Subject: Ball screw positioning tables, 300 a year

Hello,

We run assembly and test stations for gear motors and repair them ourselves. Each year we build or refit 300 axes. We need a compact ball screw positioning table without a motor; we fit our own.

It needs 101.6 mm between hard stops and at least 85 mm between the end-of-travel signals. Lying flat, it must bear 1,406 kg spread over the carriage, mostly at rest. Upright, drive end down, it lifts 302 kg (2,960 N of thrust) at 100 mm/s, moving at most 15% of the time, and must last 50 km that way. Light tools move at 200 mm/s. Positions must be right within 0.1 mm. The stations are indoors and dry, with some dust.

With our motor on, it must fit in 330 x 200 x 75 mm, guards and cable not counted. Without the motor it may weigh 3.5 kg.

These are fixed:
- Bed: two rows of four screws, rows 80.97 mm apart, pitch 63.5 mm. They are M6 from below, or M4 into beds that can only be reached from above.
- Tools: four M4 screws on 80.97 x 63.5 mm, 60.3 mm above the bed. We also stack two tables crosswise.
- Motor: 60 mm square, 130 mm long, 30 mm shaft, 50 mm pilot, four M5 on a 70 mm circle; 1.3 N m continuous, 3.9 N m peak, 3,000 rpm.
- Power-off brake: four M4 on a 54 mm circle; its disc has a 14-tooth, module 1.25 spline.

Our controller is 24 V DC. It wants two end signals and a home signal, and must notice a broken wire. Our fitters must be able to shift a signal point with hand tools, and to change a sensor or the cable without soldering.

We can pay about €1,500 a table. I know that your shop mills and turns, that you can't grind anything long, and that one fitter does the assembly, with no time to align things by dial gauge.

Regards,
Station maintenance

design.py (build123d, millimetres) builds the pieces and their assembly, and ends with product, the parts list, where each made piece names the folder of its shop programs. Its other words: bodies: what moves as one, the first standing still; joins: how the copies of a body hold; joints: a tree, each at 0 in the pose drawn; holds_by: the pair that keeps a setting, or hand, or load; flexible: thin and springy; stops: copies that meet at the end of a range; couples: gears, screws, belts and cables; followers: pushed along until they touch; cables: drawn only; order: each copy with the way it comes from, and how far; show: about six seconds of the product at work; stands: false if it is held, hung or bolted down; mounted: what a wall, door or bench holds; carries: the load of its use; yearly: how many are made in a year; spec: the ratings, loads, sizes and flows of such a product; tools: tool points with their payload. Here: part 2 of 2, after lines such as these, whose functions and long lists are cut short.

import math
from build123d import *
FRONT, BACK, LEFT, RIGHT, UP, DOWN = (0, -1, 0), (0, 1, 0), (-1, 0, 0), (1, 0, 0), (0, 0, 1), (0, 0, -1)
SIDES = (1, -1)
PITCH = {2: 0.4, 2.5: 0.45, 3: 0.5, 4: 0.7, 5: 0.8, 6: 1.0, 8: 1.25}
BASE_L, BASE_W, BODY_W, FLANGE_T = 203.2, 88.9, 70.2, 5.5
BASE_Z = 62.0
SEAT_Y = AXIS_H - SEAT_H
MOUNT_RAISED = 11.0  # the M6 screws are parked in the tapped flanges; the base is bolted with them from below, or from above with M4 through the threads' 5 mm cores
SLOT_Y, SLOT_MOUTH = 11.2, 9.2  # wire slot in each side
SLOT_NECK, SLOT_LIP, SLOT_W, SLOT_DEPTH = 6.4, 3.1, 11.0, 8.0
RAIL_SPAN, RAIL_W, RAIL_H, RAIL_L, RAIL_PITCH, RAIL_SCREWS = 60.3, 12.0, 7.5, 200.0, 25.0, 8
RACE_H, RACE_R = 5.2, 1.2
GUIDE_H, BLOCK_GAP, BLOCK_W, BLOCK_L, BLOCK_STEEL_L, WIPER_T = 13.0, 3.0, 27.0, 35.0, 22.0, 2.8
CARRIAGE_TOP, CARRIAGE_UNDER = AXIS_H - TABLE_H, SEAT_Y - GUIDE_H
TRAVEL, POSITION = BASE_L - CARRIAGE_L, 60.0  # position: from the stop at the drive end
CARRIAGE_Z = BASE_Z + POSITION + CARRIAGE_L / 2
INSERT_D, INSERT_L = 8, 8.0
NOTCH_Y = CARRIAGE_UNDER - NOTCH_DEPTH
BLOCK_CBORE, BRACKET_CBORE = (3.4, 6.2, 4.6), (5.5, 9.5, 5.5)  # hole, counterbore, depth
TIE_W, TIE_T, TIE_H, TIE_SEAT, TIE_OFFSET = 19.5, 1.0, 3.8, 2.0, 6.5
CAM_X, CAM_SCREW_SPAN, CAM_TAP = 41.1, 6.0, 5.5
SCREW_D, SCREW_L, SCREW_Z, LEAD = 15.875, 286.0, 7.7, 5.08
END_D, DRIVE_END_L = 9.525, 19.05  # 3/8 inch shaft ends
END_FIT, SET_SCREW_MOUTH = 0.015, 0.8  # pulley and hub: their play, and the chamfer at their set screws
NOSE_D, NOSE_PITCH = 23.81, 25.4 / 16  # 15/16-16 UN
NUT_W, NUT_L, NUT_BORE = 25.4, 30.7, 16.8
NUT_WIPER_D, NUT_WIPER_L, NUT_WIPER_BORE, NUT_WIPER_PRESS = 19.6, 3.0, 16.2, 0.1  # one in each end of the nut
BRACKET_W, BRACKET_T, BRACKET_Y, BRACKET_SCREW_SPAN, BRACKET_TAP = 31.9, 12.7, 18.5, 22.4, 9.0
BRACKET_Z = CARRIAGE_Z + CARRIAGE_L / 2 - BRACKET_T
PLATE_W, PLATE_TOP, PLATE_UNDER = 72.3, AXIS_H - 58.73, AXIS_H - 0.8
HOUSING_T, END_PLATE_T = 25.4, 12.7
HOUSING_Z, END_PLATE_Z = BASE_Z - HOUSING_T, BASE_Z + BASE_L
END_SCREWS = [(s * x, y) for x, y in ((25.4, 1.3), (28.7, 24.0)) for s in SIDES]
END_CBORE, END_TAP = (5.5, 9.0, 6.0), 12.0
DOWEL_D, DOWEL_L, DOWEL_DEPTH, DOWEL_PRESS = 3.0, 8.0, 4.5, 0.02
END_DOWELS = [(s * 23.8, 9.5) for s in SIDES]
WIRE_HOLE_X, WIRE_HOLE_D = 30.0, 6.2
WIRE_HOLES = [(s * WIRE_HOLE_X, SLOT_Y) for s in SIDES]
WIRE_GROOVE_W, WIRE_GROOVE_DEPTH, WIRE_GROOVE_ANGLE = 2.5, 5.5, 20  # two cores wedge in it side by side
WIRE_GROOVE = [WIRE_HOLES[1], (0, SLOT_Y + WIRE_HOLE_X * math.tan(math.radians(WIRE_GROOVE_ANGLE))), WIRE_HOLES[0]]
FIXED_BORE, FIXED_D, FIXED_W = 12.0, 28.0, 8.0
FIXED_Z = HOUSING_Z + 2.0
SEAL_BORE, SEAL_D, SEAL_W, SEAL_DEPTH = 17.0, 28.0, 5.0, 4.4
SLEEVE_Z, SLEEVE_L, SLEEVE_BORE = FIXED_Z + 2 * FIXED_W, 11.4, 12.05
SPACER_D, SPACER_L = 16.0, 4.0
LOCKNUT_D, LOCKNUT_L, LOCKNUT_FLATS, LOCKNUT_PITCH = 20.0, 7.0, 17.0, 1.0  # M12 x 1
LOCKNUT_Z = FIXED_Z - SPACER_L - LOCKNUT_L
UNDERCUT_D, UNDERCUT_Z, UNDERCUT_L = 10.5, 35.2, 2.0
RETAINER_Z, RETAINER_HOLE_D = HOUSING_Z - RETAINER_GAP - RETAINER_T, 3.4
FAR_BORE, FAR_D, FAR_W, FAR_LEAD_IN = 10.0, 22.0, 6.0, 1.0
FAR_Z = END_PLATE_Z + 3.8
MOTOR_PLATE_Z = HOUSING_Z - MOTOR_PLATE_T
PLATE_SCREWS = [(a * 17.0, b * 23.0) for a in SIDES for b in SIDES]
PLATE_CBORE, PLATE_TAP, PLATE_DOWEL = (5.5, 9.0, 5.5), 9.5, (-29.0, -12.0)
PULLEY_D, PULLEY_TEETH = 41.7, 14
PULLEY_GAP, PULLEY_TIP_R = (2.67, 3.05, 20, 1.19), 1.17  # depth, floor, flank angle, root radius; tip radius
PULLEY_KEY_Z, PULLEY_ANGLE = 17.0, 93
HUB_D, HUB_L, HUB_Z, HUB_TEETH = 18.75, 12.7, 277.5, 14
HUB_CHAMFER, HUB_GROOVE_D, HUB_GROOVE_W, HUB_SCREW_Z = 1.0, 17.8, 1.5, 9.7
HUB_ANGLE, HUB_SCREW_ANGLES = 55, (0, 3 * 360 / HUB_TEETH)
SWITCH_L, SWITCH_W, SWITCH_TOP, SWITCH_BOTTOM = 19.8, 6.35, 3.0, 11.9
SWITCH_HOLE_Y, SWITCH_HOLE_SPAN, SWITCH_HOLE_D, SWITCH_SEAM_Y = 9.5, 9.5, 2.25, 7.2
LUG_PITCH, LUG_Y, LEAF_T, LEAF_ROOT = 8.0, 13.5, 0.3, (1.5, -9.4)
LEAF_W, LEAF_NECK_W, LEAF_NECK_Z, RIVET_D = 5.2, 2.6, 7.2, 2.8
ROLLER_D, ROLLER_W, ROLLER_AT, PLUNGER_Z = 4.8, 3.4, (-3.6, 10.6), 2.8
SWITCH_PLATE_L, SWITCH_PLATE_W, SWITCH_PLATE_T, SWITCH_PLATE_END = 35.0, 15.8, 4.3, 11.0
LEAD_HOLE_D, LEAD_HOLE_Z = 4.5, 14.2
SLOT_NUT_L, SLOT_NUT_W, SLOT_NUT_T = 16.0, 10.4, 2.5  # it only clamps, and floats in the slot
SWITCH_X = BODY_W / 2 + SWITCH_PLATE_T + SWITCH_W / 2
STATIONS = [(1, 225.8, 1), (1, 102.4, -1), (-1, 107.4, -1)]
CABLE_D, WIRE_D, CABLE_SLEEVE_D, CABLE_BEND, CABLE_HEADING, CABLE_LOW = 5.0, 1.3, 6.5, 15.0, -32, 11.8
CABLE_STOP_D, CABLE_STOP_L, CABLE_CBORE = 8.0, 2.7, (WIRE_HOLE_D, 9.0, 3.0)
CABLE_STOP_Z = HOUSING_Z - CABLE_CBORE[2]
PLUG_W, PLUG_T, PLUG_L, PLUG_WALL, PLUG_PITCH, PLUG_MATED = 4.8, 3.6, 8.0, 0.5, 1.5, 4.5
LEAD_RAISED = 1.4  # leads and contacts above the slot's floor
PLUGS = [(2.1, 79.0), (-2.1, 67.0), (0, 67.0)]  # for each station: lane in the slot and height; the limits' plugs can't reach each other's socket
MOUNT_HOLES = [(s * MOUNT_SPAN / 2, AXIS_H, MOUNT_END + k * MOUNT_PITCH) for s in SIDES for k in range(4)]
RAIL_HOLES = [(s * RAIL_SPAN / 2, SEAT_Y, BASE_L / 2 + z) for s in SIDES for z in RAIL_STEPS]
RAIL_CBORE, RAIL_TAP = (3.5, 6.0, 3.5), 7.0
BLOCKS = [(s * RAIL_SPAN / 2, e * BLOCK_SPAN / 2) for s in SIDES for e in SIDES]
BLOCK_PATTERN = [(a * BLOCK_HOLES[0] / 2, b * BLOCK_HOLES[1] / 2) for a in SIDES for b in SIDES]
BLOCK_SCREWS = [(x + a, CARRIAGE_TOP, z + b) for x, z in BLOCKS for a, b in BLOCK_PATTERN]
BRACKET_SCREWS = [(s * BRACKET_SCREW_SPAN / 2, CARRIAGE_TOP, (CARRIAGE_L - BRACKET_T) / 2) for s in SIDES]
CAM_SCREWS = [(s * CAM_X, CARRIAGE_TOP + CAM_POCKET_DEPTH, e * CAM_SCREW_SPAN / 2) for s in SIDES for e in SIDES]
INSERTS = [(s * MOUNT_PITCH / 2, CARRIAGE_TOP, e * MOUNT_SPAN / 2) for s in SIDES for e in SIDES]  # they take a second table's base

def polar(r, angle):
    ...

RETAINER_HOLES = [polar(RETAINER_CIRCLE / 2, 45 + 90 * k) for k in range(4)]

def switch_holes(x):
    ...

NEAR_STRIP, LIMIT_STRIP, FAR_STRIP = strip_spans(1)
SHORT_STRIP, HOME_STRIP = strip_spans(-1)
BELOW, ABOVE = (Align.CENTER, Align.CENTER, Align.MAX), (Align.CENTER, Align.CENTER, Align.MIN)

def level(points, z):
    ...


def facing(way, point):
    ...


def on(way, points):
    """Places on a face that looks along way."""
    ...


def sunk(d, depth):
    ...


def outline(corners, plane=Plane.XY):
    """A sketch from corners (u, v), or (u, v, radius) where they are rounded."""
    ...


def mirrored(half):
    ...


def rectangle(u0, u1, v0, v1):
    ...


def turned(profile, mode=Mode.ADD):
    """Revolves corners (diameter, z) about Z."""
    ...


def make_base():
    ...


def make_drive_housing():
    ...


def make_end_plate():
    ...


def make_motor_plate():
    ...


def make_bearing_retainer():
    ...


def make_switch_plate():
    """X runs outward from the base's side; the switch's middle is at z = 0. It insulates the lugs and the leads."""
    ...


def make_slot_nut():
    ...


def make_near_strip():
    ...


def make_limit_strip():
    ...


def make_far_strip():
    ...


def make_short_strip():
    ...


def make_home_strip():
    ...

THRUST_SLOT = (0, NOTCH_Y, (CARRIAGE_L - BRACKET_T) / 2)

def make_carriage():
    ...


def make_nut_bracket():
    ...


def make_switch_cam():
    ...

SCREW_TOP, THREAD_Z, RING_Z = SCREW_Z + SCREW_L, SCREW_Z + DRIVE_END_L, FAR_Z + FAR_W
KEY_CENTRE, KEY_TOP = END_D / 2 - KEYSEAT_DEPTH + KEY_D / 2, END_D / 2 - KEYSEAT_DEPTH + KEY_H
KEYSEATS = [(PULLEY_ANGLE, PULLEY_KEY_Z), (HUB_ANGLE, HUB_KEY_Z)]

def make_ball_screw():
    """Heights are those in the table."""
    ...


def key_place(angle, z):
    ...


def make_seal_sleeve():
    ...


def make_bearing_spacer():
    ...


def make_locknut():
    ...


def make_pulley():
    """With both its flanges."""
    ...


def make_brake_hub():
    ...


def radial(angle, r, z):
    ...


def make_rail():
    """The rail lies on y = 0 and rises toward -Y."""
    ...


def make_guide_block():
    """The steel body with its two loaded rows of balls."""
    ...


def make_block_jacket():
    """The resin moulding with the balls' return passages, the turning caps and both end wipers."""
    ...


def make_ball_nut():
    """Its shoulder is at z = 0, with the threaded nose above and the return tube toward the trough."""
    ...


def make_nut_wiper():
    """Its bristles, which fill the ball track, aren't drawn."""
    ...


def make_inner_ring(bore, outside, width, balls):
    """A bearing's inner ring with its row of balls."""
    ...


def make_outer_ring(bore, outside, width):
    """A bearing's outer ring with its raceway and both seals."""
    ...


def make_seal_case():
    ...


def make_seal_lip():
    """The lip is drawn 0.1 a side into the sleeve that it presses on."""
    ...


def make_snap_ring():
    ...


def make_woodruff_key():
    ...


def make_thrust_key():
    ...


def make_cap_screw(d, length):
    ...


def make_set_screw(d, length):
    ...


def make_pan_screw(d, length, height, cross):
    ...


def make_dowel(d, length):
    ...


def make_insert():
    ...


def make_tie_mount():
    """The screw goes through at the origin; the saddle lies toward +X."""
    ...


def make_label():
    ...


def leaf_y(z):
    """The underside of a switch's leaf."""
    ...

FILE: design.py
def make_switch_bracket():
    """The leaf's side plate, held by the switch's screws. In all parts of a switch the roller is toward +Z."""
    half, root = SWITCH_L / 2, LEAF_ROOT[1]
    with BuildPart() as bracket:
        extrude(outline([(1, -half), (SWITCH_BOTTOM, -half, 1.0), (SWITCH_BOTTOM, 7.3, 2.0), (7, 7.3, 2.0), (7, -4.8), (1, -4.8)], Plane.YZ.offset(-SWITCH_W / 2)), LEAF_T)
        extrude(outline(rectangle(1, SWITCH_TOP, -half, root - 0.05), Plane.YZ.offset(-SWITCH_W / 2)), SWITCH_W - 0.6)
        with on(RIGHT, switch_holes(SWITCH_W / 2)):
            sunk(SWITCH_HOLE_D, SWITCH_W)
    return bracket.part


def make_switch_body():
    with BuildPart() as body:
        extrude(outline([(*c, 0.4) for c in rectangle(SWITCH_TOP, SWITCH_BOTTOM, -SWITCH_L / 2, SWITCH_L / 2)], Plane.YZ.offset(SWITCH_W / 2)), LEAF_T - SWITCH_W)
        with on(RIGHT, switch_holes(SWITCH_W / 2)):
            sunk(SWITCH_HOLE_D, SWITCH_W)
        with on(FRONT, [(0, SWITCH_TOP, PLUNGER_Z)]):
            sunk(3.2, 3)
        with BuildSketch(Plane.XZ.offset(-SWITCH_SEAM_Y)):  # the seam between case and cover
            Rectangle(SWITCH_W + 1, SWITCH_L + 1)
            with Locations((LEAF_T / 2, 0)):
                Rectangle(SWITCH_W - LEAF_T - 0.4, SWITCH_L - 0.4, mode=Mode.SUBTRACT)
        extrude(amount=0.1, both=True, mode=Mode.SUBTRACT)
    return body.part


def make_switch_lug():
    with BuildPart() as lug:
        extrude(outline(rectangle(SWITCH_BOTTOM, LUG_Y + 1.3, -1.3, 1.3), Plane.YZ), 0.25, both=True)
        with on(RIGHT, [(1, LUG_Y, 0)]):
            sunk(1.4, 2)
    return lug.part


def make_switch_leaf():
    """It narrows to a neck before its fork, in which a hollow rivet carries the roller."""
    (y, z), root, fork, fork_w = ROLLER_AT, LEAF_ROOT[1], 1.9, ROLLER_W + 1
    widths = [(LEAF_W, root), (LEAF_W, LEAF_NECK_Z), (LEAF_NECK_W, LEAF_NECK_Z), (LEAF_NECK_W, z - fork - 0.1), (fork_w, z - fork - 0.1), (fork_w, z + fork + 1)]
    with BuildPart() as leaf:
        extrude(outline([(leaf_y(root), root), (leaf_y(z + fork), z + fork), (y - fork, z + fork, 1.8), (y - fork, z - fork, 1.8),
                         (leaf_y(z - fork) - LEAF_T, z - fork), (leaf_y(root) - LEAF_T, root)], Plane.YZ), LEAF_W / 2, both=True)
        extrude(outline(mirrored([(w / 2, at) for w, at in widths]), Plane.XZ), SWITCH_L, both=True, mode=Mode.INTERSECT)
        with Locations((0, y, z)):
            Box(ROLLER_W + 0.2, ROLLER_D + 2, 2 * fork + 1, mode=Mode.SUBTRACT)
            Cylinder(0.8, fork_w, rotation=(0, 90, 0))
        for s in SIDES:
            with on((s, 0, 0), [(s * fork_w / 2, y, z)]):
                Cone(RIVET_D / 2, RIVET_D / 2 - 0.3, 0.5, align=ABOVE)
        with on(RIGHT, [(fork_w / 2 + 0.5, y, z)]):
            sunk(1, 1)
    return leaf.part


def make_switch_roller():
    with BuildPart() as roller:
        with Locations(facing(RIGHT, (0, *ROLLER_AT))):
            Cylinder(ROLLER_D / 2, ROLLER_W)
            Cylinder(0.8, ROLLER_W, mode=Mode.SUBTRACT)
    return roller.part


def make_switch_plunger():
    a, b = PLUNGER_Z - 1, PLUNGER_Z + 1
    with BuildPart() as plunger:
        extrude(outline([(leaf_y(a), a), (SWITCH_TOP + 0.6, a), (SWITCH_TOP + 0.6, b), (leaf_y(b), b)], Plane.YZ), 0.8, both=True)
    return plunger.part


def plug_section(wall, z):
    """The outline of a socket, less a wall; its contacts lie on x = 0, and one corner is cut off as a key."""
    low, high, side = wall - LEAD_RAISED, PLUG_T - LEAD_RAISED - wall, PLUG_W / 2 - wall
    return outline([(low, -side), (high, -side), (high, side - 0.8), (high - 0.8, side), (low, side)], Plane.XY.offset(z))


def lead_entries(way, z):
    with on(way, [(0, s * PLUG_PITCH / 2, z) for s in SIDES]):
        sunk(WIRE_D, 1)


def make_cable_socket():
    with BuildPart() as socket_body:
        extrude(plug_section(0, 0), PLUG_L)
        extrude(plug_section(PLUG_WALL, PLUG_L), -PLUG_MATED, mode=Mode.SUBTRACT)
        lead_entries(DOWN, 0)
    return socket_body.part


def make_switch_plug():
    """Drawn where it sits in its socket."""
    with BuildPart() as plug:
        extrude(plug_section(PLUG_WALL, PLUG_L - PLUG_MATED), PLUG_L)
        lead_entries(UP, 2 * PLUG_L - PLUG_MATED)
    return plug.part


def make_cable_stop():
    """A ring crimped on the jacket's end. Shut in between motor plate and housing, it takes pull and push off the leads."""
    with BuildPart() as stop:
        turned(rectangle(CABLE_D, CABLE_STOP_D, 0, CABLE_STOP_L))
    return stop.part


def make_cable_sleeve():
    """A rubber sleeve that lines the motor plate's hole and supports the cable's bend; it bends toward +X."""
    drop = CABLE_STOP_Z - CABLE_LOW
    with BuildPart() as sleeve:
        with BuildLine() as path:
            FilletPolyline((0, 0, 0), (0, 0, -drop), (CABLE_BEND + 2, 0, -drop), radius=CABLE_BEND)
        with BuildSketch():
            Circle(CABLE_SLEEVE_D / 2)
            Circle(CABLE_D / 2, mode=Mode.SUBTRACT)
        sweep(path=path.line)
    return sleeve.part


# ---------------------------------------------------------------- places and wiring
def station(side, z, x=BODY_W / 2):
    """A place on one side of the base, with X outward."""
    return Pos(side * x, 0, z) * Rot(0, 90 - 90 * side, 0)


def strip_place(side, start, length):
    return station(side, start + length / 2)


SWITCH_PLACES = [Pos(side * SWITCH_X, 0, z) * Rot(0, 90 - 90 * way, 0) for side, z, way in STATIONS]
LEAD_X = BODY_W / 2 - SLOT_DEPTH + LEAD_RAISED
PLUG_PLACES = [Pos(side * LEAD_X, SLOT_Y + lane, z) * Rot(0, 0, 90 - 90 * side) for (side, _, _), (lane, z) in zip(STATIONS, PLUGS)]
BLOCK_PLACES = [Pos(x, SEAT_Y, CARRIAGE_Z + z) for x, z in BLOCKS]


def bent(corners, radius):
    """Cable points along straight runs, with a bend at each corner."""
    corners = [Vector(c) for c in corners]
    ways = [(b - a).normalized() for a, b in zip(corners, corners[1:])]
    points = [(corners[0], ways[0])]
    for corner, before, after in zip(corners[1:], ways, ways[1:]):
        back = radius * math.tan(math.radians(before.get_angle(after)) / 2)
        points += [(corner - before * back, before), (corner + after * back, after)]
    return points + [(corners[-1], ways[-1])]


def flowing(points):
    """Cable points on a smooth curve; the first and the last only give it its direction."""
    points = [Vector(p) for p in points]
    return [(b, ((b - a).normalized() + (c - b).normalized()).normalized()) for a, b, c in zip(points, points[1:], points[2:])]


def cable(d, colour, points):
    return {"d": d, "finish": f"{colour} plastic", "through": [["frame", list(p), list(way)] for p, way in points]}


def switch_lead(number, outer, colour):
    """From an outer lug in a loop to the plate's hole, and down the slot to the plug."""
    (side, z, _), (lane, plug_z), pair = STATIONS[number], PLUGS[number], 1 if outer else -1
    place, lug_x = station(side, z), SWITCH_PLATE_T + SWITCH_W / 2
    y = SLOT_Y + pair * PLUG_PITCH / 2
    if outer:
        loop = [(lug_x, 9, 2 - LUG_PITCH), (lug_x, LUG_Y + 0.8, -LUG_PITCH), (lug_x, 18, -8), (lug_x, 22, -2), (lug_x + 1, 22, 7), (lug_x + 1.5, 16.5, 13.5), (lug_x - 1, y, LEAD_HOLE_Z)]
    else:
        loop = [(lug_x, 12, LUG_PITCH + 4), (lug_x, LUG_Y + 0.8, LUG_PITCH - 0.8), (lug_x - 0.5, 17.5, 4.5), (lug_x - 1.5, 21.5, 7), (lug_x - 0.5, 22.5, 12), (lug_x + 1.5, 18.5, 15.5),
                (lug_x + 1.5, 13.5, 15.5), (lug_x - 1, y, LEAD_HOLE_Z)]
    points = flowing([(place * Pos(p)).position for p in loop])
    hole_z, x = z + side * LEAD_HOLE_Z, side * LEAD_X
    run = [(side * (BODY_W / 2 + SWITCH_PLATE_T + 0.5), y, hole_z), (x, y + lane / 2, hole_z), *[(x, y + lane, hole_z - 10)] * bool(lane),
           (x, y + lane, plug_z + 2 * PLUG_L - PLUG_MATED - 1)]
    return cable(WIRE_D, colour, points + bent(run, 4))


def cable_core(number, outer, colour):
    """From a socket through the housing into the jacket."""
    (side, _, _), (lane, plug_z), pair = STATIONS[number], PLUGS[number], 1 if outer else -1
    x, y = side * LEAD_X, SLOT_Y + lane + pair * PLUG_PITCH / 2
    core = Vector(WIRE_HOLES[0]) + Vector(polar(1.5, (60 + 30 * pair, 300 + 30 * pair, 180 - 30 * pair)[number] - WIRE_GROOVE_ANGLE))
    if side > 0:
        run = [(x, y, BASE_Z + 3.5), (core.X, core.Y, BASE_Z - 2)]
    else:
        deep = HOUSING_Z + WIRE_GROOVE_DEPTH - 1
        run = [(x, y, BASE_Z), (-WIRE_HOLE_X, SLOT_Y + pair * WIRE_D / 2, deep - 2), (0, WIRE_GROOVE[1][1] + pair * WIRE_D / 2, deep - 1), (core.X, core.Y, deep)]
    return cable(WIRE_D, colour, bent([(x, y, plug_z + 1), *run, (core.X, core.Y, HOUSING_Z)], 4))


def switch_cable():
    """Its free end is tucked through the empty motor opening; with a motor on, it is tied to the user's belt guard and leaves between the belt's runs."""
    heading = Vector(polar(1, CABLE_HEADING))
    low = Vector(WIRE_HOLE_X, SLOT_Y, CABLE_LOW)
    start = bent([(WIRE_HOLE_X, SLOT_Y, HOUSING_Z), low, low + heading * (CABLE_BEND + 2)], CABLE_BEND)
    free = [(50, -1, 12), (56, -4.5, 17), (67.5, -8, 31), (81, -6, 45), (93.5, -1, 59), (109, 7, 80), (118, 15, 101), (126, 34, 143),
            (126, 44, 163.5), (123, 54, 184), (116, 63, 205), (105, 74, 227), (93, 82.5, 241.5), (81, 90, 254)]
    return cable(CABLE_D, "#8e9092", start + flowing(free))


if __name__ == "__main__":
    rail, block, jacket, nut_wiper = make_rail(), make_guide_block(), make_block_jacket(), make_nut_wiper()
    cam, insert, tie_mount, label, dowel = make_switch_cam(), make_insert(), make_tie_mount(), make_label(), make_dowel(DOWEL_D, DOWEL_L)
    switch_plate, slot_nut, key = make_switch_plate(), make_slot_nut(), make_woodruff_key()
    switch_plug, cable_socket = make_switch_plug(), make_cable_socket()
    switch_body, switch_bracket, lug = make_switch_body(), make_switch_bracket(), make_switch_lug()
    leaf, roller, plunger = make_switch_leaf(), make_switch_roller(), make_switch_plunger()
    fixed_inner, fixed_outer = make_inner_ring(FIXED_BORE, FIXED_D, FIXED_W, 12), make_outer_ring(FIXED_BORE, FIXED_D, FIXED_W)
    m2_5x10, m3x10, m5x12, m5x16, m5x30, m6x16 = (make_cap_screw(*size) for size in ((2.5, 10), (3, 10), (5, 12), (5, 16), (5, 30), (6, 16)))
    switch_screw, tie_screw = make_pan_screw(2, 16, 1.3, False), make_pan_screw(4, 8, 3.1, True)
    set_m3x4 = make_set_screw(3, 4)
    at_base, at_carriage = Pos(0, 0, BASE_Z), Pos(0, 0, CARRIAGE_Z)

    assembly = Compound(children=[
        at_base * make_base(),  # Base-1
        Pos(0, 0, HOUSING_Z) * make_drive_housing(),  # Drive housing-1
        Pos(0, 0, END_PLATE_Z) * make_end_plate(),  # End plate-1
        Pos(0, 0, MOTOR_PLATE_Z) * make_motor_plate(),  # Motor plate-1
        Pos(0, 0, RETAINER_Z) * make_bearing_retainer(),  # Bearing retainer-1
        *[Pos(s * RAIL_SPAN / 2, SEAT_Y, BASE_Z + BASE_L / 2) * rail for s in SIDES],  # Rail
        *[at_base * facing(FRONT, p) * Pos(0, 0, RAIL_H - RAIL_CBORE[2]) * m3x10 for p in RAIL_HOLES],  # Rail screw
        *[at_base * facing(FRONT, p) * Pos(0, 0, FLANGE_T + MOUNT_RAISED) * m6x16 for p in MOUNT_HOLES],  # Mounting screw
        *[facing(DOWN, p) * m5x30 for p in level(END_SCREWS, HOUSING_Z + END_CBORE[2])],  # Housing screw
        *[Pos(p) * m5x16 for p in level(END_SCREWS, END_PLATE_Z + END_PLATE_T - END_CBORE[2])],  # End plate screw
        *[facing(DOWN, p) * m5x12 for p in level(PLATE_SCREWS, MOTOR_PLATE_Z + PLATE_CBORE[2])],  # Motor plate screw
        *[facing(DOWN, p) * m3x10 for p in level(RETAINER_HOLES, RETAINER_Z)],  # Retainer screw
        *[Pos(x, y, z - DOWEL_L / 2) * dowel for x, y, z in level(END_DOWELS, BASE_Z) + level(END_DOWELS, END_PLATE_Z) + [(*PLATE_DOWEL, HOUSING_Z)]],  # Dowel
        *[Pos(0, 0, FIXED_Z + k * FIXED_W) * fixed_outer for k in range(2)],  # Fixed bearing outer
        *[Pos(0, 0, FIXED_Z + k * FIXED_W) * fixed_inner for k in range(2)],  # Fixed bearing inner
        Pos(0, 0, FAR_Z) * make_outer_ring(FAR_BORE, FAR_D, FAR_W),  # Far bearing outer-1
        Pos(0, 0, FAR_Z) * make_inner_ring(FAR_BORE, FAR_D, FAR_W, 9),  # Far bearing inner-1
        Pos(0, 0, BASE_Z - SEAL_DEPTH) * make_seal_case(),  # Seal case-1
        Pos(0, 0, BASE_Z - SEAL_DEPTH) * make_seal_lip(),  # Seal lip-1
        Plane((3, PLATE_TOP, HOUSING_Z + 10.4), x_dir=RIGHT, z_dir=FRONT).location * label,  # Label-1
        Plane((0, PLATE_UNDER, HOUSING_Z + 11.7), x_dir=LEFT, z_dir=BACK).location * label,  # Label-2

        Location() * make_ball_screw(),  # Ball screw-1
        Pos(0, 0, SLEEVE_Z) * make_seal_sleeve(),  # Seal sleeve-1
        Pos(0, 0, FIXED_Z - SPACER_L) * make_bearing_spacer(),  # Bearing spacer-1
        Pos(0, 0, LOCKNUT_Z) * make_locknut(),  # Locknut-1
        *[radial(a, FIXED_BORE / 2 + 4, LOCKNUT_Z + LOCKNUT_L / 2) * set_m3x4 for a in (0, 180)],  # Locknut set screw
        Pos(0, 0, RING_Z) * make_snap_ring(),  # Snap ring-1
        *[key_place(*seat) * key for seat in KEYSEATS],  # Woodruff key
        Rot(0, 0, PULLEY_ANGLE) * make_pulley(),  # Pulley-1
        radial(PULLEY_ANGLE, KEY_TOP + 10, PULLEY_KEY_Z) * make_set_screw(5, 10),  # Pulley set screw-1
        Pos(0, 0, HUB_Z) * Rot(0, 0, HUB_ANGLE) * make_brake_hub(),  # Brake hub-1
        radial(HUB_ANGLE, KEY_TOP + 2, HUB_Z + HUB_SCREW_Z) * make_set_screw(3, 2),  # Key set screw-1
        radial(HUB_ANGLE + HUB_SCREW_ANGLES[1], (END_D - END_FIT) / 2 + 3, HUB_Z + HUB_SCREW_Z) * make_set_screw(3, 3),  # Hub set screw-1

        at_carriage * make_carriage(),  # Carriage-1
        *[place * block for place in BLOCK_PLACES],  # Guide block
        *[place * jacket for place in BLOCK_PLACES],  # Block jacket
        *[at_carriage * facing(FRONT, p) * Pos(0, 0, -BLOCK_CBORE[2]) * m3x10 for p in BLOCK_SCREWS],  # Block screw
        *[at_carriage * facing(FRONT, p) * Pos(0, 0, -0.2) * insert for p in INSERTS],  # Load insert
        Pos(0, 0, BRACKET_Z) * make_nut_bracket(),  # Nut bracket-1
        at_carriage * Pos(THRUST_SLOT) * make_thrust_key(),  # Thrust key-1
        Pos(0, 0, BRACKET_Z) * make_ball_nut(),  # Ball nut-1
        *[Pos(0, 0, BRACKET_Z + z) * nut_wiper for z in (-NUT_L, BRACKET_T - 0.2 - NUT_WIPER_L)],  # Nut wiper
        facing(BACK, (0, NOSE_D / 2 + 6, BRACKET_Z + BRACKET_T / 2)) * make_set_screw(4, 6),  # Nut set screw-1
        *[at_carriage * facing(FRONT, p) * Pos(0, 0, -BRACKET_CBORE[2]) * m5x12 for p in BRACKET_SCREWS],  # Bracket screw
        *[Pos(s * CAM_X, NOTCH_Y, CARRIAGE_Z) * Rot(0, 90, 0) * cam for s in SIDES],  # Switch cam
        *[at_carriage * facing(FRONT, p) * m2_5x10 for p in CAM_SCREWS],  # Cam screw
        *[at_carriage * Plane(p, x_dir=(0, 0, -p[2]), z_dir=FRONT).location * tie_mount for p in INSERTS[2:]],  # Tie mount
        *[at_carriage * facing(FRONT, p) * Pos(0, 0, TIE_SEAT) * tie_screw for p in INSERTS[2:]],  # Tie mount screw

        *[station(side, z) * switch_plate for side, z, _ in STATIONS],  # Switch plate
        *[station(side, z, BODY_W / 2 - SLOT_LIP - SLOT_NUT_T) * slot_nut for side, z, _ in STATIONS],  # Slot nut
        *[place * switch_body for place in SWITCH_PLACES],  # Switch body
        *[place * switch_bracket for place in SWITCH_PLACES],  # Switch bracket
        *[place * Pos(0, 0, k * LUG_PITCH) * lug for place in SWITCH_PLACES for k in (-1, 0, 1)],  # Switch lug
        *[place * leaf for place in SWITCH_PLACES],  # Switch leaf
        *[place * roller for place in SWITCH_PLACES],  # Switch roller
        *[place * plunger for place in SWITCH_PLACES],  # Switch plunger
        *[station(side, z) * facing(RIGHT, p) * switch_screw for side, z, _ in STATIONS for p in switch_holes(SWITCH_PLATE_T + SWITCH_W)],  # Switch screw
        *[place * switch_plug for place in PLUG_PLACES],  # Switch plug
        *[place * cable_socket for place in PLUG_PLACES],  # Cable socket
        strip_place(*NEAR_STRIP) * make_near_strip(),  # Near strip-1
        strip_place(*LIMIT_STRIP) * make_limit_strip(),  # Limit strip-1
        strip_place(*FAR_STRIP) * make_far_strip(),  # Far strip-1
        strip_place(*SHORT_STRIP) * make_short_strip(),  # Short strip-1
        strip_place(*HOME_STRIP) * make_home_strip(),  # Home strip-1
        Pos(*WIRE_HOLES[0], CABLE_STOP_Z) * Rot(0, 0, CABLE_HEADING) * make_cable_sleeve(),  # Cable sleeve-1
        Pos(*WIRE_HOLES[0], CABLE_STOP_Z) * make_cable_stop(),  # Cable stop-1
    ])


# ---------------------------------------------------------------- product
def copies(name, last, first=1):
    return [f"{name}-{k}" for k in range(first, last + 1)]


def made(name, material, finish, **more):
    return {name: {"folder": name.lower().replace(" ", "_"), "material": material, "finish": finish, **more}}


def thread(male, d, start, end, pitch=None):
    return {"male": male, "d": d, "pitch": pitch or PITCH[d], "from": list(start), "to": list(end)}


def put(names, way, travel):
    return {"put": [names] if isinstance(names, str) else names, "from": list(way), "travel": travel}


def block_parts(k):
    return [f"Guide block-{k}", f"Block jacket-{k}"]


def lever_parts(k):
    return [f"Switch leaf-{k}", f"Switch roller-{k}", f"Switch plunger-{k}"]


def switch_parts(k):
    return [f"Switch body-{k}", f"Switch bracket-{k}", *copies("Switch lug", 3 * k, 3 * k - 2), *lever_parts(k)]

def switch_unit(k, side):
    """On the bench, a switch is screwed loosely through its plate into its nut, and gets its leads and plug."""
    return {"group": f"switch {k}", "steps": [{"put": [f"Switch plate-{k}"]}, put(switch_parts(k), (side, 0, 0), 20),
                                              put(copies("Switch screw", 2 * k, 2 * k - 1), (side, 0, 0), 25), put(f"Slot nut-{k}", (-side, 0, 0), 10)]}


def outward(angle):
    return (*polar(1, angle), 0)


ALUMINIUM, HARD_ALUMINIUM, LAMINATE, RUBBER = "aluminium 6061-T6", "aluminium 7075-T6", "phenolic laminate", "rubber NBR"
STEEL, MILD_STEEL, ALLOY_STEEL = "free-cutting steel 11SMnPb30", "mild steel S235", "alloy steel 42CrMo4"
BLACK, BLACKENED, BLACK_RUBBER = "black anodised", "blackened steel", "#141414 rubber"
GUIDE = "miniature linear ball guide, size 12, stainless: 200 mm rail with two blocks, C 3.44 kN and C0 5.25 kN each"
BALL_SCREW = ("precision rolled ball screw 5/8 x 0.200, right hand, 58 HRC, lead within 0.05 in 300, ends finished to order, "
              "with its preloaded nut, 15/16-16 nose, brush wipers in both ends, 4.38 kN for a million inches")
PLUG = "keyed wire-to-wire plug and socket with adhesive back, 2 poles, 1.5 mm pitch, 50 V 1 A"
SWITCH = "subminiature limit switch 11SM1 with JS-5 roller leaf, SPDT 5 A 250 V"
FIXED_BEARING = "angular contact ball bearing 7001A 2RS 12x28x8, 30 degrees, C 5.8 kN, of a preloaded pair"
FAR_BEARING = "deep groove ball bearing 61900 2RS 10x22x6"
SEAL = "radial shaft seal 17x28x5 NBR, steel case"
SWITCH_NAMES = ["far limit", "near limit", "home"]
LEAD_COLOURS = [("black", "#23479c"), ("white", "#c42b48"), ("#6b4226", "#2c7a3c")]
RIGHT_STRIPS, LEFT_STRIPS = ["Near strip-1", "Limit strip-1", "Far strip-1"], ["Short strip-1", "Home strip-1"]
THRUST = 2960  # N, for ten million turns

product = {
    "name": "Ball screw positioning table, 100 mm travel between hard stops",
    "yearly": 300,
    "pieces": {
        **made("Base", ALUMINIUM, "aluminium"),
        **made("Drive housing", ALUMINIUM, BLACK),
        **made("End plate", ALUMINIUM, BLACK),
        **made("Motor plate", ALUMINIUM, BLACK),
        **made("Carriage", ALUMINIUM, BLACK),
        **made("Nut bracket", STEEL, BLACKENED),
        **made("Switch cam", HARD_ALUMINIUM, BLACK),
        **made("Switch plate", LAMINATE, "black plastic"),
        **made("Slot nut", MILD_STEEL, "zinc steel"),
        **made("Bearing retainer", ALLOY_STEEL, BLACKENED),
        **made("Seal sleeve", ALLOY_STEEL, BLACKENED),
        **made("Bearing spacer", STEEL, BLACKENED),
        **made("Brake hub", STEEL, "zinc steel"),
        **made("Near strip", RUBBER, BLACK_RUBBER),
        **made("Limit strip", RUBBER, BLACK_RUBBER),
        **made("Far strip", RUBBER, BLACK_RUBBER),
        **made("Short strip", RUBBER, BLACK_RUBBER),
        **made("Home strip", RUBBER, BLACK_RUBBER),
        "Locknut": {"folder": "locknut", "material": STEEL, "finish": BLACKENED,
                    "threads": [thread(False, FIXED_BORE, (0, 0, 0), (0, 0, LOCKNUT_L), LOCKNUT_PITCH)]},
        "Ball screw": {"bought": BALL_SCREW, "material": "steel", "finish": "steel", "grams": 318,
                       "threads": [thread(True, FIXED_BORE, (0, 0, THREAD_Z), (0, 0, UNDERCUT_Z), LOCKNUT_PITCH)]},
        "Ball nut": {"bought": BALL_SCREW, "material": "steel", "finish": BLACKENED, "grams": 120,
                     "threads": [thread(True, NOSE_D, (0, 0, 0), (0, 0, BRACKET_T - 0.2), NOSE_PITCH)]},
        "Nut wiper": {"bought": BALL_SCREW, "material": "PA6", "finish": "black plastic", "grams": 0.3},
        "Pulley": {"bought": "timing belt pulley 14L075 ISO 5294, steel, two flanges, 3/8 bore with keyway and set screw hole", "material": "steel", "finish": "#8c8078 steel", "grams": 250,
                   "threads": [thread(False, 5, (PULLEY_D / 2 - PULLEY_GAP[0], 0, PULLEY_KEY_Z), (KEY_TOP, 0, PULLEY_KEY_Z))]},
        "Rail": {"bought": GUIDE, "material": "stainless steel", "finish": "stainless steel", "grams": 120},
        "Guide block": {"bought": GUIDE, "material": "stainless steel", "finish": "stainless steel", "grams": 30,
                        "threads": [thread(False, 3, (x, -GUIDE_H, z), (x, 4 - GUIDE_H, z)) for x, z in BLOCK_PATTERN]},
        "Block jacket": {"bought": GUIDE, "material": "acetal (POM)", "finish": "black plastic", "grams": 5},
        "Fixed bearing outer": {"bought": FIXED_BEARING, "material": "steel", "finish": "steel", "grams": 12},
        "Fixed bearing inner": {"bought": FIXED_BEARING, "material": "steel", "finish": "steel", "grams": 10},
        "Far bearing outer": {"bought": FAR_BEARING, "material": "steel", "finish": "steel", "grams": 5},
        "Far bearing inner": {"bought": FAR_BEARING, "material": "steel", "finish": "steel", "grams": 4},
        "Seal case": {"bought": SEAL, "material": "steel", "finish": "#12796c paint", "grams": 3},
        "Seal lip": {"bought": SEAL, "material": "rubber NBR", "finish": "dark grey rubber", "grams": 1},
        "Snap ring": {"bought": "circlip DIN 471 10x1", "material": "spring steel", "finish": BLACKENED, "grams": 0.4, "flexible": True},
        "Woodruff key": {"bought": "Woodruff key ANSI 303, 3/32 x 3/8", "material": "steel", "finish": "steel", "grams": 0.6},
        "Load insert": {"bought": "self-locking solid threaded insert M4 in M8 x 8, stainless, precoated with threadlocker", "material": "stainless steel", "finish": "stainless steel", "grams": 2,
                        "threads": [thread(male, d, (0, 0, 0), (0, 0, -INSERT_L)) for male, d in ((True, INSERT_D), (False, 4))]},
        "Tie mount": {"bought": "cable tie mount 19 x 19, four-way", "material": "PA6", "finish": "black plastic", "grams": 0.7},
        "Label": {"bought": "self-adhesive polyester label 51 x 19", "material": "PET", "finish": "white plastic", "grams": 0.1},
        "Cable sleeve": {"bought": "rubber strain relief sleeve (grommet) for 5 mm cable", "material": "rubber CR", "finish": BLACK_RUBBER, "grams": 0.7},
        "Cable stop": {"bought": "crimp ring for 5 mm cable, 8 x 2.7", "material": "brass", "finish": "brass", "grams": 0.7},
        "Switch plug": {"bought": PLUG, "material": "PA6", "finish": "white plastic", "grams": 0.1},
        "Cable socket": {"bought": PLUG, "material": "PA6", "finish": "white plastic", "grams": 0.15},
        "Switch body": {"bought": SWITCH, "material": "bakelite", "finish": "#3d1512 plastic", "grams": 2},
        "Switch bracket": {"bought": SWITCH, "material": "stainless steel", "finish": "stainless steel", "grams": 0.3},
        "Switch lug": {"bought": SWITCH, "material": "brass", "finish": "zinc steel", "grams": 0.03},
        "Switch leaf": {"bought": SWITCH, "material": "stainless steel", "finish": "stainless steel", "grams": 0.3},
        "Switch roller": {"bought": SWITCH, "material": "brass", "finish": "brass", "grams": 0.4},
        "Switch plunger": {"bought": SWITCH, "material": "PA6", "finish": "#8e1c2a plastic", "grams": 0.02},
        "Switch screw": {"bought": "slotted pan head screw ISO 1580 M2x16", "material": "stainless steel", "finish": "stainless steel", "grams": 0.5,
                         "threads": [thread(True, 2, (0, 0, 0), (0, 0, -16))]},
        "Mounting screw": {"bought": "ISO4762 M6x16", "finish": "zinc steel"},
        "Tie mount screw": {"bought": "ISO7045 M4x8", "finish": "zinc steel"},
        # The black cap screws are of class 12.9.
        "Rail screw": {"bought": "ISO4762 M3x10", "finish": BLACKENED},
        "Block screw": {"bought": "ISO4762 M3x10", "finish": BLACKENED},
        "Retainer screw": {"bought": "ISO4762 M3x10", "finish": BLACKENED},
        "Cam screw": {"bought": "ISO4762 M2.5x10", "finish": BLACKENED},
        "Bracket screw": {"bought": "ISO4762 M5x12", "finish": BLACKENED},
        "Motor plate screw": {"bought": "ISO4762 M5x12", "finish": BLACKENED},
        "End plate screw": {"bought": "ISO4762 M5x16", "finish": BLACKENED},
        "Housing screw": {"bought": "ISO4762 M5x30", "finish": BLACKENED},
        "Locknut set screw": {"bought": "brass-tipped socket set screw M3x4", "material": "steel", "finish": BLACKENED, "grams": 0.15,
                              "threads": [thread(True, 3, (0, 0, 0), (0, 0, -4))]},
        "Hub set screw": {"bought": "ISO4026 M3x3", "finish": BLACKENED},
        "Key set screw": {"bought": "ISO4026 M3x2", "finish": BLACKENED},  # it only steadies the key, and must stay under the brake disc's teeth
        "Nut set screw": {"bought": "ISO4026 M4x6", "finish": BLACKENED},
        "Pulley set screw": {"bought": "ISO4026 M5x10", "finish": BLACKENED},
        "Dowel": {"bought": "ISO2338 3x8"},
        "Thrust key": {"bought": "parallel key DIN 6885 A 5x5x14", "material": "steel", "finish": "steel", "grams": 2.5},
    },
    "bodies": {
        "frame": ["Base-1"],
        "screw": ["Ball screw-1", "Seal sleeve-1", "Bearing spacer-1", "Locknut-1", *copies("Locknut set screw", 2), *copies("Fixed bearing inner", 2),
                  "Far bearing inner-1", "Snap ring-1", *copies("Woodruff key", 2), "Pulley-1", "Pulley set screw-1",
                  "Brake hub-1", "Hub set screw-1", "Key set screw-1"],
        "carriage": ["Carriage-1", *[name for k in range(1, 5) for name in block_parts(k)], *copies("Block screw", 16), *copies("Load insert", 4),
                     "Nut bracket-1", "Thrust key-1", "Ball nut-1", *copies("Nut wiper", 2), "Nut set screw-1", *copies("Bracket screw", 2), *copies("Switch cam", 2), *copies("Cam screw", 4),
                     *copies("Tie mount", 2), *copies("Tie mount screw", 2)],
        **{f"{name} lever": lever_parts(k) for k, name in enumerate(SWITCH_NAMES, 1)},
    },
    "joins": [
        *[[name, "Base-1", "press"] for name in copies("Dowel", 4)],
        *[[name, "Base-1", "snap"] for name in RIGHT_STRIPS + LEFT_STRIPS],
        ["Dowel-5", "Drive housing-1", "press"],
        ["Seal case-1", "Drive housing-1", "press"],
        ["Cable sleeve-1", "Motor plate-1", "press"],
        *[[name, "Ball screw-1", "press"] for name in (*copies("Fixed bearing inner", 2), "Far bearing inner-1")],
        ["Snap ring-1", "Ball screw-1", "snap"],
        *[[name, "Ball nut-1", "press"] for name in copies("Nut wiper", 2)],
        *[[name, "Carriage-1", "glue"] for name in copies("Load insert", 4)],  # threadlocker; the ball nut's nose and all screws get it too
        *[[name, "Drive housing-1", "glue"] for name in copies("Label", 2)],
        *[[name, "Base-1", "glue"] for name in copies("Cable socket", 3)],  # by their adhesive backs, so that they don't chafe the leads when the base rides on a second table
    ],
    "joints": [
        # The seal's drag holds the empty carriage, which puts 0.005 N m on the screw; a load needs the user's motor or brake.
        {"name": "screw", "type": "hinge", "on": "frame", "moves": "screw", "at": [0, 0, FIXED_Z + FIXED_W], "axis": list(UP),
         "range": [(POSITION - TRAVEL) * 360 / LEAD, POSITION * 360 / LEAD], "holds_by": ["Seal lip-1", "Seal sleeve-1"]},
        {"name": "travel", "type": "slide", "on": "frame", "moves": "carriage", "at": [0, SEAT_Y - RACE_H, CARRIAGE_Z], "axis": list(UP),
         "range": [-POSITION, TRAVEL - POSITION]},
        *[{"name": name, "type": "hinge", "on": "frame", "moves": f"{name} lever", "at": list((place * Pos(0, *LEAF_ROOT)).position),
           "axis": [-way, 0, 0], "range": [0, 7]} for name, place, (_, _, way) in zip(SWITCH_NAMES, SWITCH_PLACES, STATIONS)],
    ],
    "couples": [{"follows": "travel", "drive": "screw", "ratio": -LEAD / 360, "between": ["Ball nut-1", "Ball screw-1"]}],
    # The travel is rated from hard stop to hard stop. They bear the stall of a 3.9 N m servo, 4.3 kN, and are no buffers for a crash at speed.
    "stops": [{"joint": "travel", "at": -POSITION, "between": ["Carriage-1", "Drive housing-1"]},
              {"joint": "travel", "at": TRAVEL - POSITION, "between": ["Nut bracket-1", "End plate-1"]}],
    # Each switch opens after about 1.3 of its roller's 1.9 mm: the far limit 1.9 before its stop, the near limit 2.9, home 7.9; 96.8 lie between the limits.
    # So set, they stop 302 kg from 135 mm/s with that servo; for 250 mm/s under that load, each limit is slid in to 8 before its stop.
    "followers": [{"joint": name, "between": [f"Switch roller-{k}", f"Switch cam-{cam}"], "toward": -1}
                  for k, (name, cam) in enumerate(zip(SWITCH_NAMES, (1, 1, 2)), 1)],
    # The table is sold without motor, brake and encoder, so it has no drives.
    "tools": [{"on": "Carriage-1", "at": [0, CARRIAGE_TOP, CARRIAGE_Z], "payload_kg": 302}],  # upright, on the screw; lying, the guides carry 1406
    # One rail: 24 V DC from the user's controller, 10 mA through each normally closed contact, in one 6 x 0.25 mm2 cable with a free end.
    # Far limit: black and blue, to the plus limit input. Near limit: white and red, to the minus limit input. Home: brown and green, to the home input.
    "cables": [switch_cable(), *[wire(number, outer, colour) for number, pair in enumerate(LEAD_COLOURS)
                                 for outer, colour in zip((True, False), pair) for wire in (switch_lead, cable_core)]],
    "order": [
        {"put": ["Base-1"]},
        put(copies("Dowel", 2), DOWN, 10),
        put(copies("Dowel", 4, 3), UP, 10),
        *[switch_unit(k, side) for k, (side, _, _) in enumerate(STATIONS, 1)],
        put("@switch 1", UP, 60),  # slid in from the slot's end; its leads are laid down the slot, and the near limit slides over them
        put("@switch 2", DOWN, 70),
        put("@switch 3", DOWN, 70),
        put(copies("Rail", 2), FRONT, 20),
        put(copies("Rail screw", 16), FRONT, 20),
        *[put(block_parts(k), UP if k % 2 else DOWN, 110) for k in range(1, 5)],  # off their dummy rails
        {"group": "spindle", "steps": [
            {"put": ["Ball screw-1", "Ball nut-1", *copies("Nut wiper", 2)]},
            put("Nut bracket-1", UP, 90),  # screwed onto the nose, 40 N m
            put("Nut set screw-1", BACK, 15),
            put("Seal sleeve-1", DOWN, 65)]},
        {"group": "drive end", "steps": [
            {"put": ["Drive housing-1"]},
            put("Dowel-5", DOWN, 10),
            put(["Seal case-1", "Seal lip-1"], UP, 10),
            put(["Fixed bearing outer-2", "Fixed bearing inner-2"], DOWN, 25),
            put(["Fixed bearing outer-1", "Fixed bearing inner-1"], DOWN, 25),
            put("@spindle", UP, 65),  # pressed in, with a tube under the inner rings
            put("Bearing spacer-1", DOWN, 40),
            put("Locknut-1", DOWN, 35),
            put("Locknut set screw-1", RIGHT, 10),
            put("Locknut set screw-2", LEFT, 10),
            put("Bearing retainer-1", DOWN, 40),
            put(copies("Retainer screw", 4), DOWN, 40)]},  # 1.3 N m: three times the thrust
        # On the bench, the cable's cores are passed through the housing and clipped into their sockets; the home pair is wedged into its groove.
        put("@drive end", DOWN, 240),
        put(copies("Housing screw", 4), DOWN, 45),
        put("End plate-1", UP, 35),
        put(copies("End plate screw", 4), UP, 30),
        put(["Far bearing outer-1", "Far bearing inner-1"], UP, 30),
        put("Snap ring-1", UP, 25),
        {"group": "table top", "steps": [
            {"put": ["Carriage-1"]},
            put(copies("Load insert", 4), FRONT, 15)]},
        put("Thrust key-1", FRONT, 10),
        put("@table top", FRONT, 30),  # its pads pushed against the right-hand blocks
        put(copies("Block screw", 16), FRONT, 20),
        put(copies("Bracket screw", 2), FRONT, 25),  # 9.5 N m, after the block screws: the nut has centred itself along the key
        put("Switch cam-1", RIGHT, 15),
        put("Switch cam-2", LEFT, 15),
        put(copies("Cam screw", 4), FRONT, 20),
        put(copies("Tie mount", 2), FRONT, 10),
        put(copies("Tie mount screw", 2), FRONT, 15),
        put("Cable stop-1", DOWN, 10),  # crimped on the jacket's end
        {"group": "motor mount", "steps": [{"put": ["Motor plate-1"]}, put("Cable sleeve-1", DOWN, 15)]},
        put("@motor mount", DOWN, 35),  # it slides on and off over the cable's free end
        put(copies("Motor plate screw", 4), DOWN, 25),
        *[{"put": [f"Switch plug-{k}", f"Cable socket-{k}"], "path": [[0, -lane, 0]] * bool(lane) + [[side * 15, 0, 0]]}
          for k, ((side, _, _), (lane, _)) in enumerate(zip(STATIONS, PLUGS), 1)],  # plugged together, and stuck to the slot's floor
        put(RIGHT_STRIPS, RIGHT, 15),  # cut to length once the switches are set
        put(LEFT_STRIPS, LEFT, 15),
        *[{"put": copies("Mounting screw", last, last - 3), "path": [[0, -6, 0], [side * 15, 0, 0]]} for last, side in zip((4, 8), SIDES)],  # in from the side, under the rails
        put("Woodruff key-1", outward(PULLEY_ANGLE), 10),
        put("Woodruff key-2", outward(HUB_ANGLE), 10),
        put("Pulley-1", DOWN, 25),
        put("Pulley set screw-1", outward(PULLEY_ANGLE), 25),
        put("Brake hub-1", UP, 20),
        *[put(name, outward(HUB_ANGLE + angle), 10) for name, angle in zip(("Key set screw-1", "Hub set screw-1"), HUB_SCREW_ANGLES)],
        put("Label-1", FRONT, 10),
        put("Label-2", BACK, 10),
    ],
    "show": [{"move": {"screw": -mm * 360 / LEAD}, "seconds": seconds} for mm, seconds in ((-59, 1.6), (-25, 1.0), (8, 1.0), (41, 1.0), (0, 1.4))],
    "carries": [{"on": ["Carriage-1"], "newtons": THRUST}],
    "stands": False,  # its base is bolted down, with the motor plate over the edge; the machine round it guards belt and carriage
    "mounted": ["Base-1"],
    "spec": {
        "size": [176, 67, 294],
        "grams": 3000,
        "volts": 24,
        "work": [{"drive": "screw", "by": "motor", "out": "travel", "travel": TRAVEL, "newtons": THRUST}],  # the user's motor, through a belt
        "loads": [{"on": "Carriage-1", "newtons": 13790, "way": list(BACK)}, {"joint": "screw", "newton_metres": 2.7}],
        "mates": [["End plate-1", "PCD 54"]],
    },
}
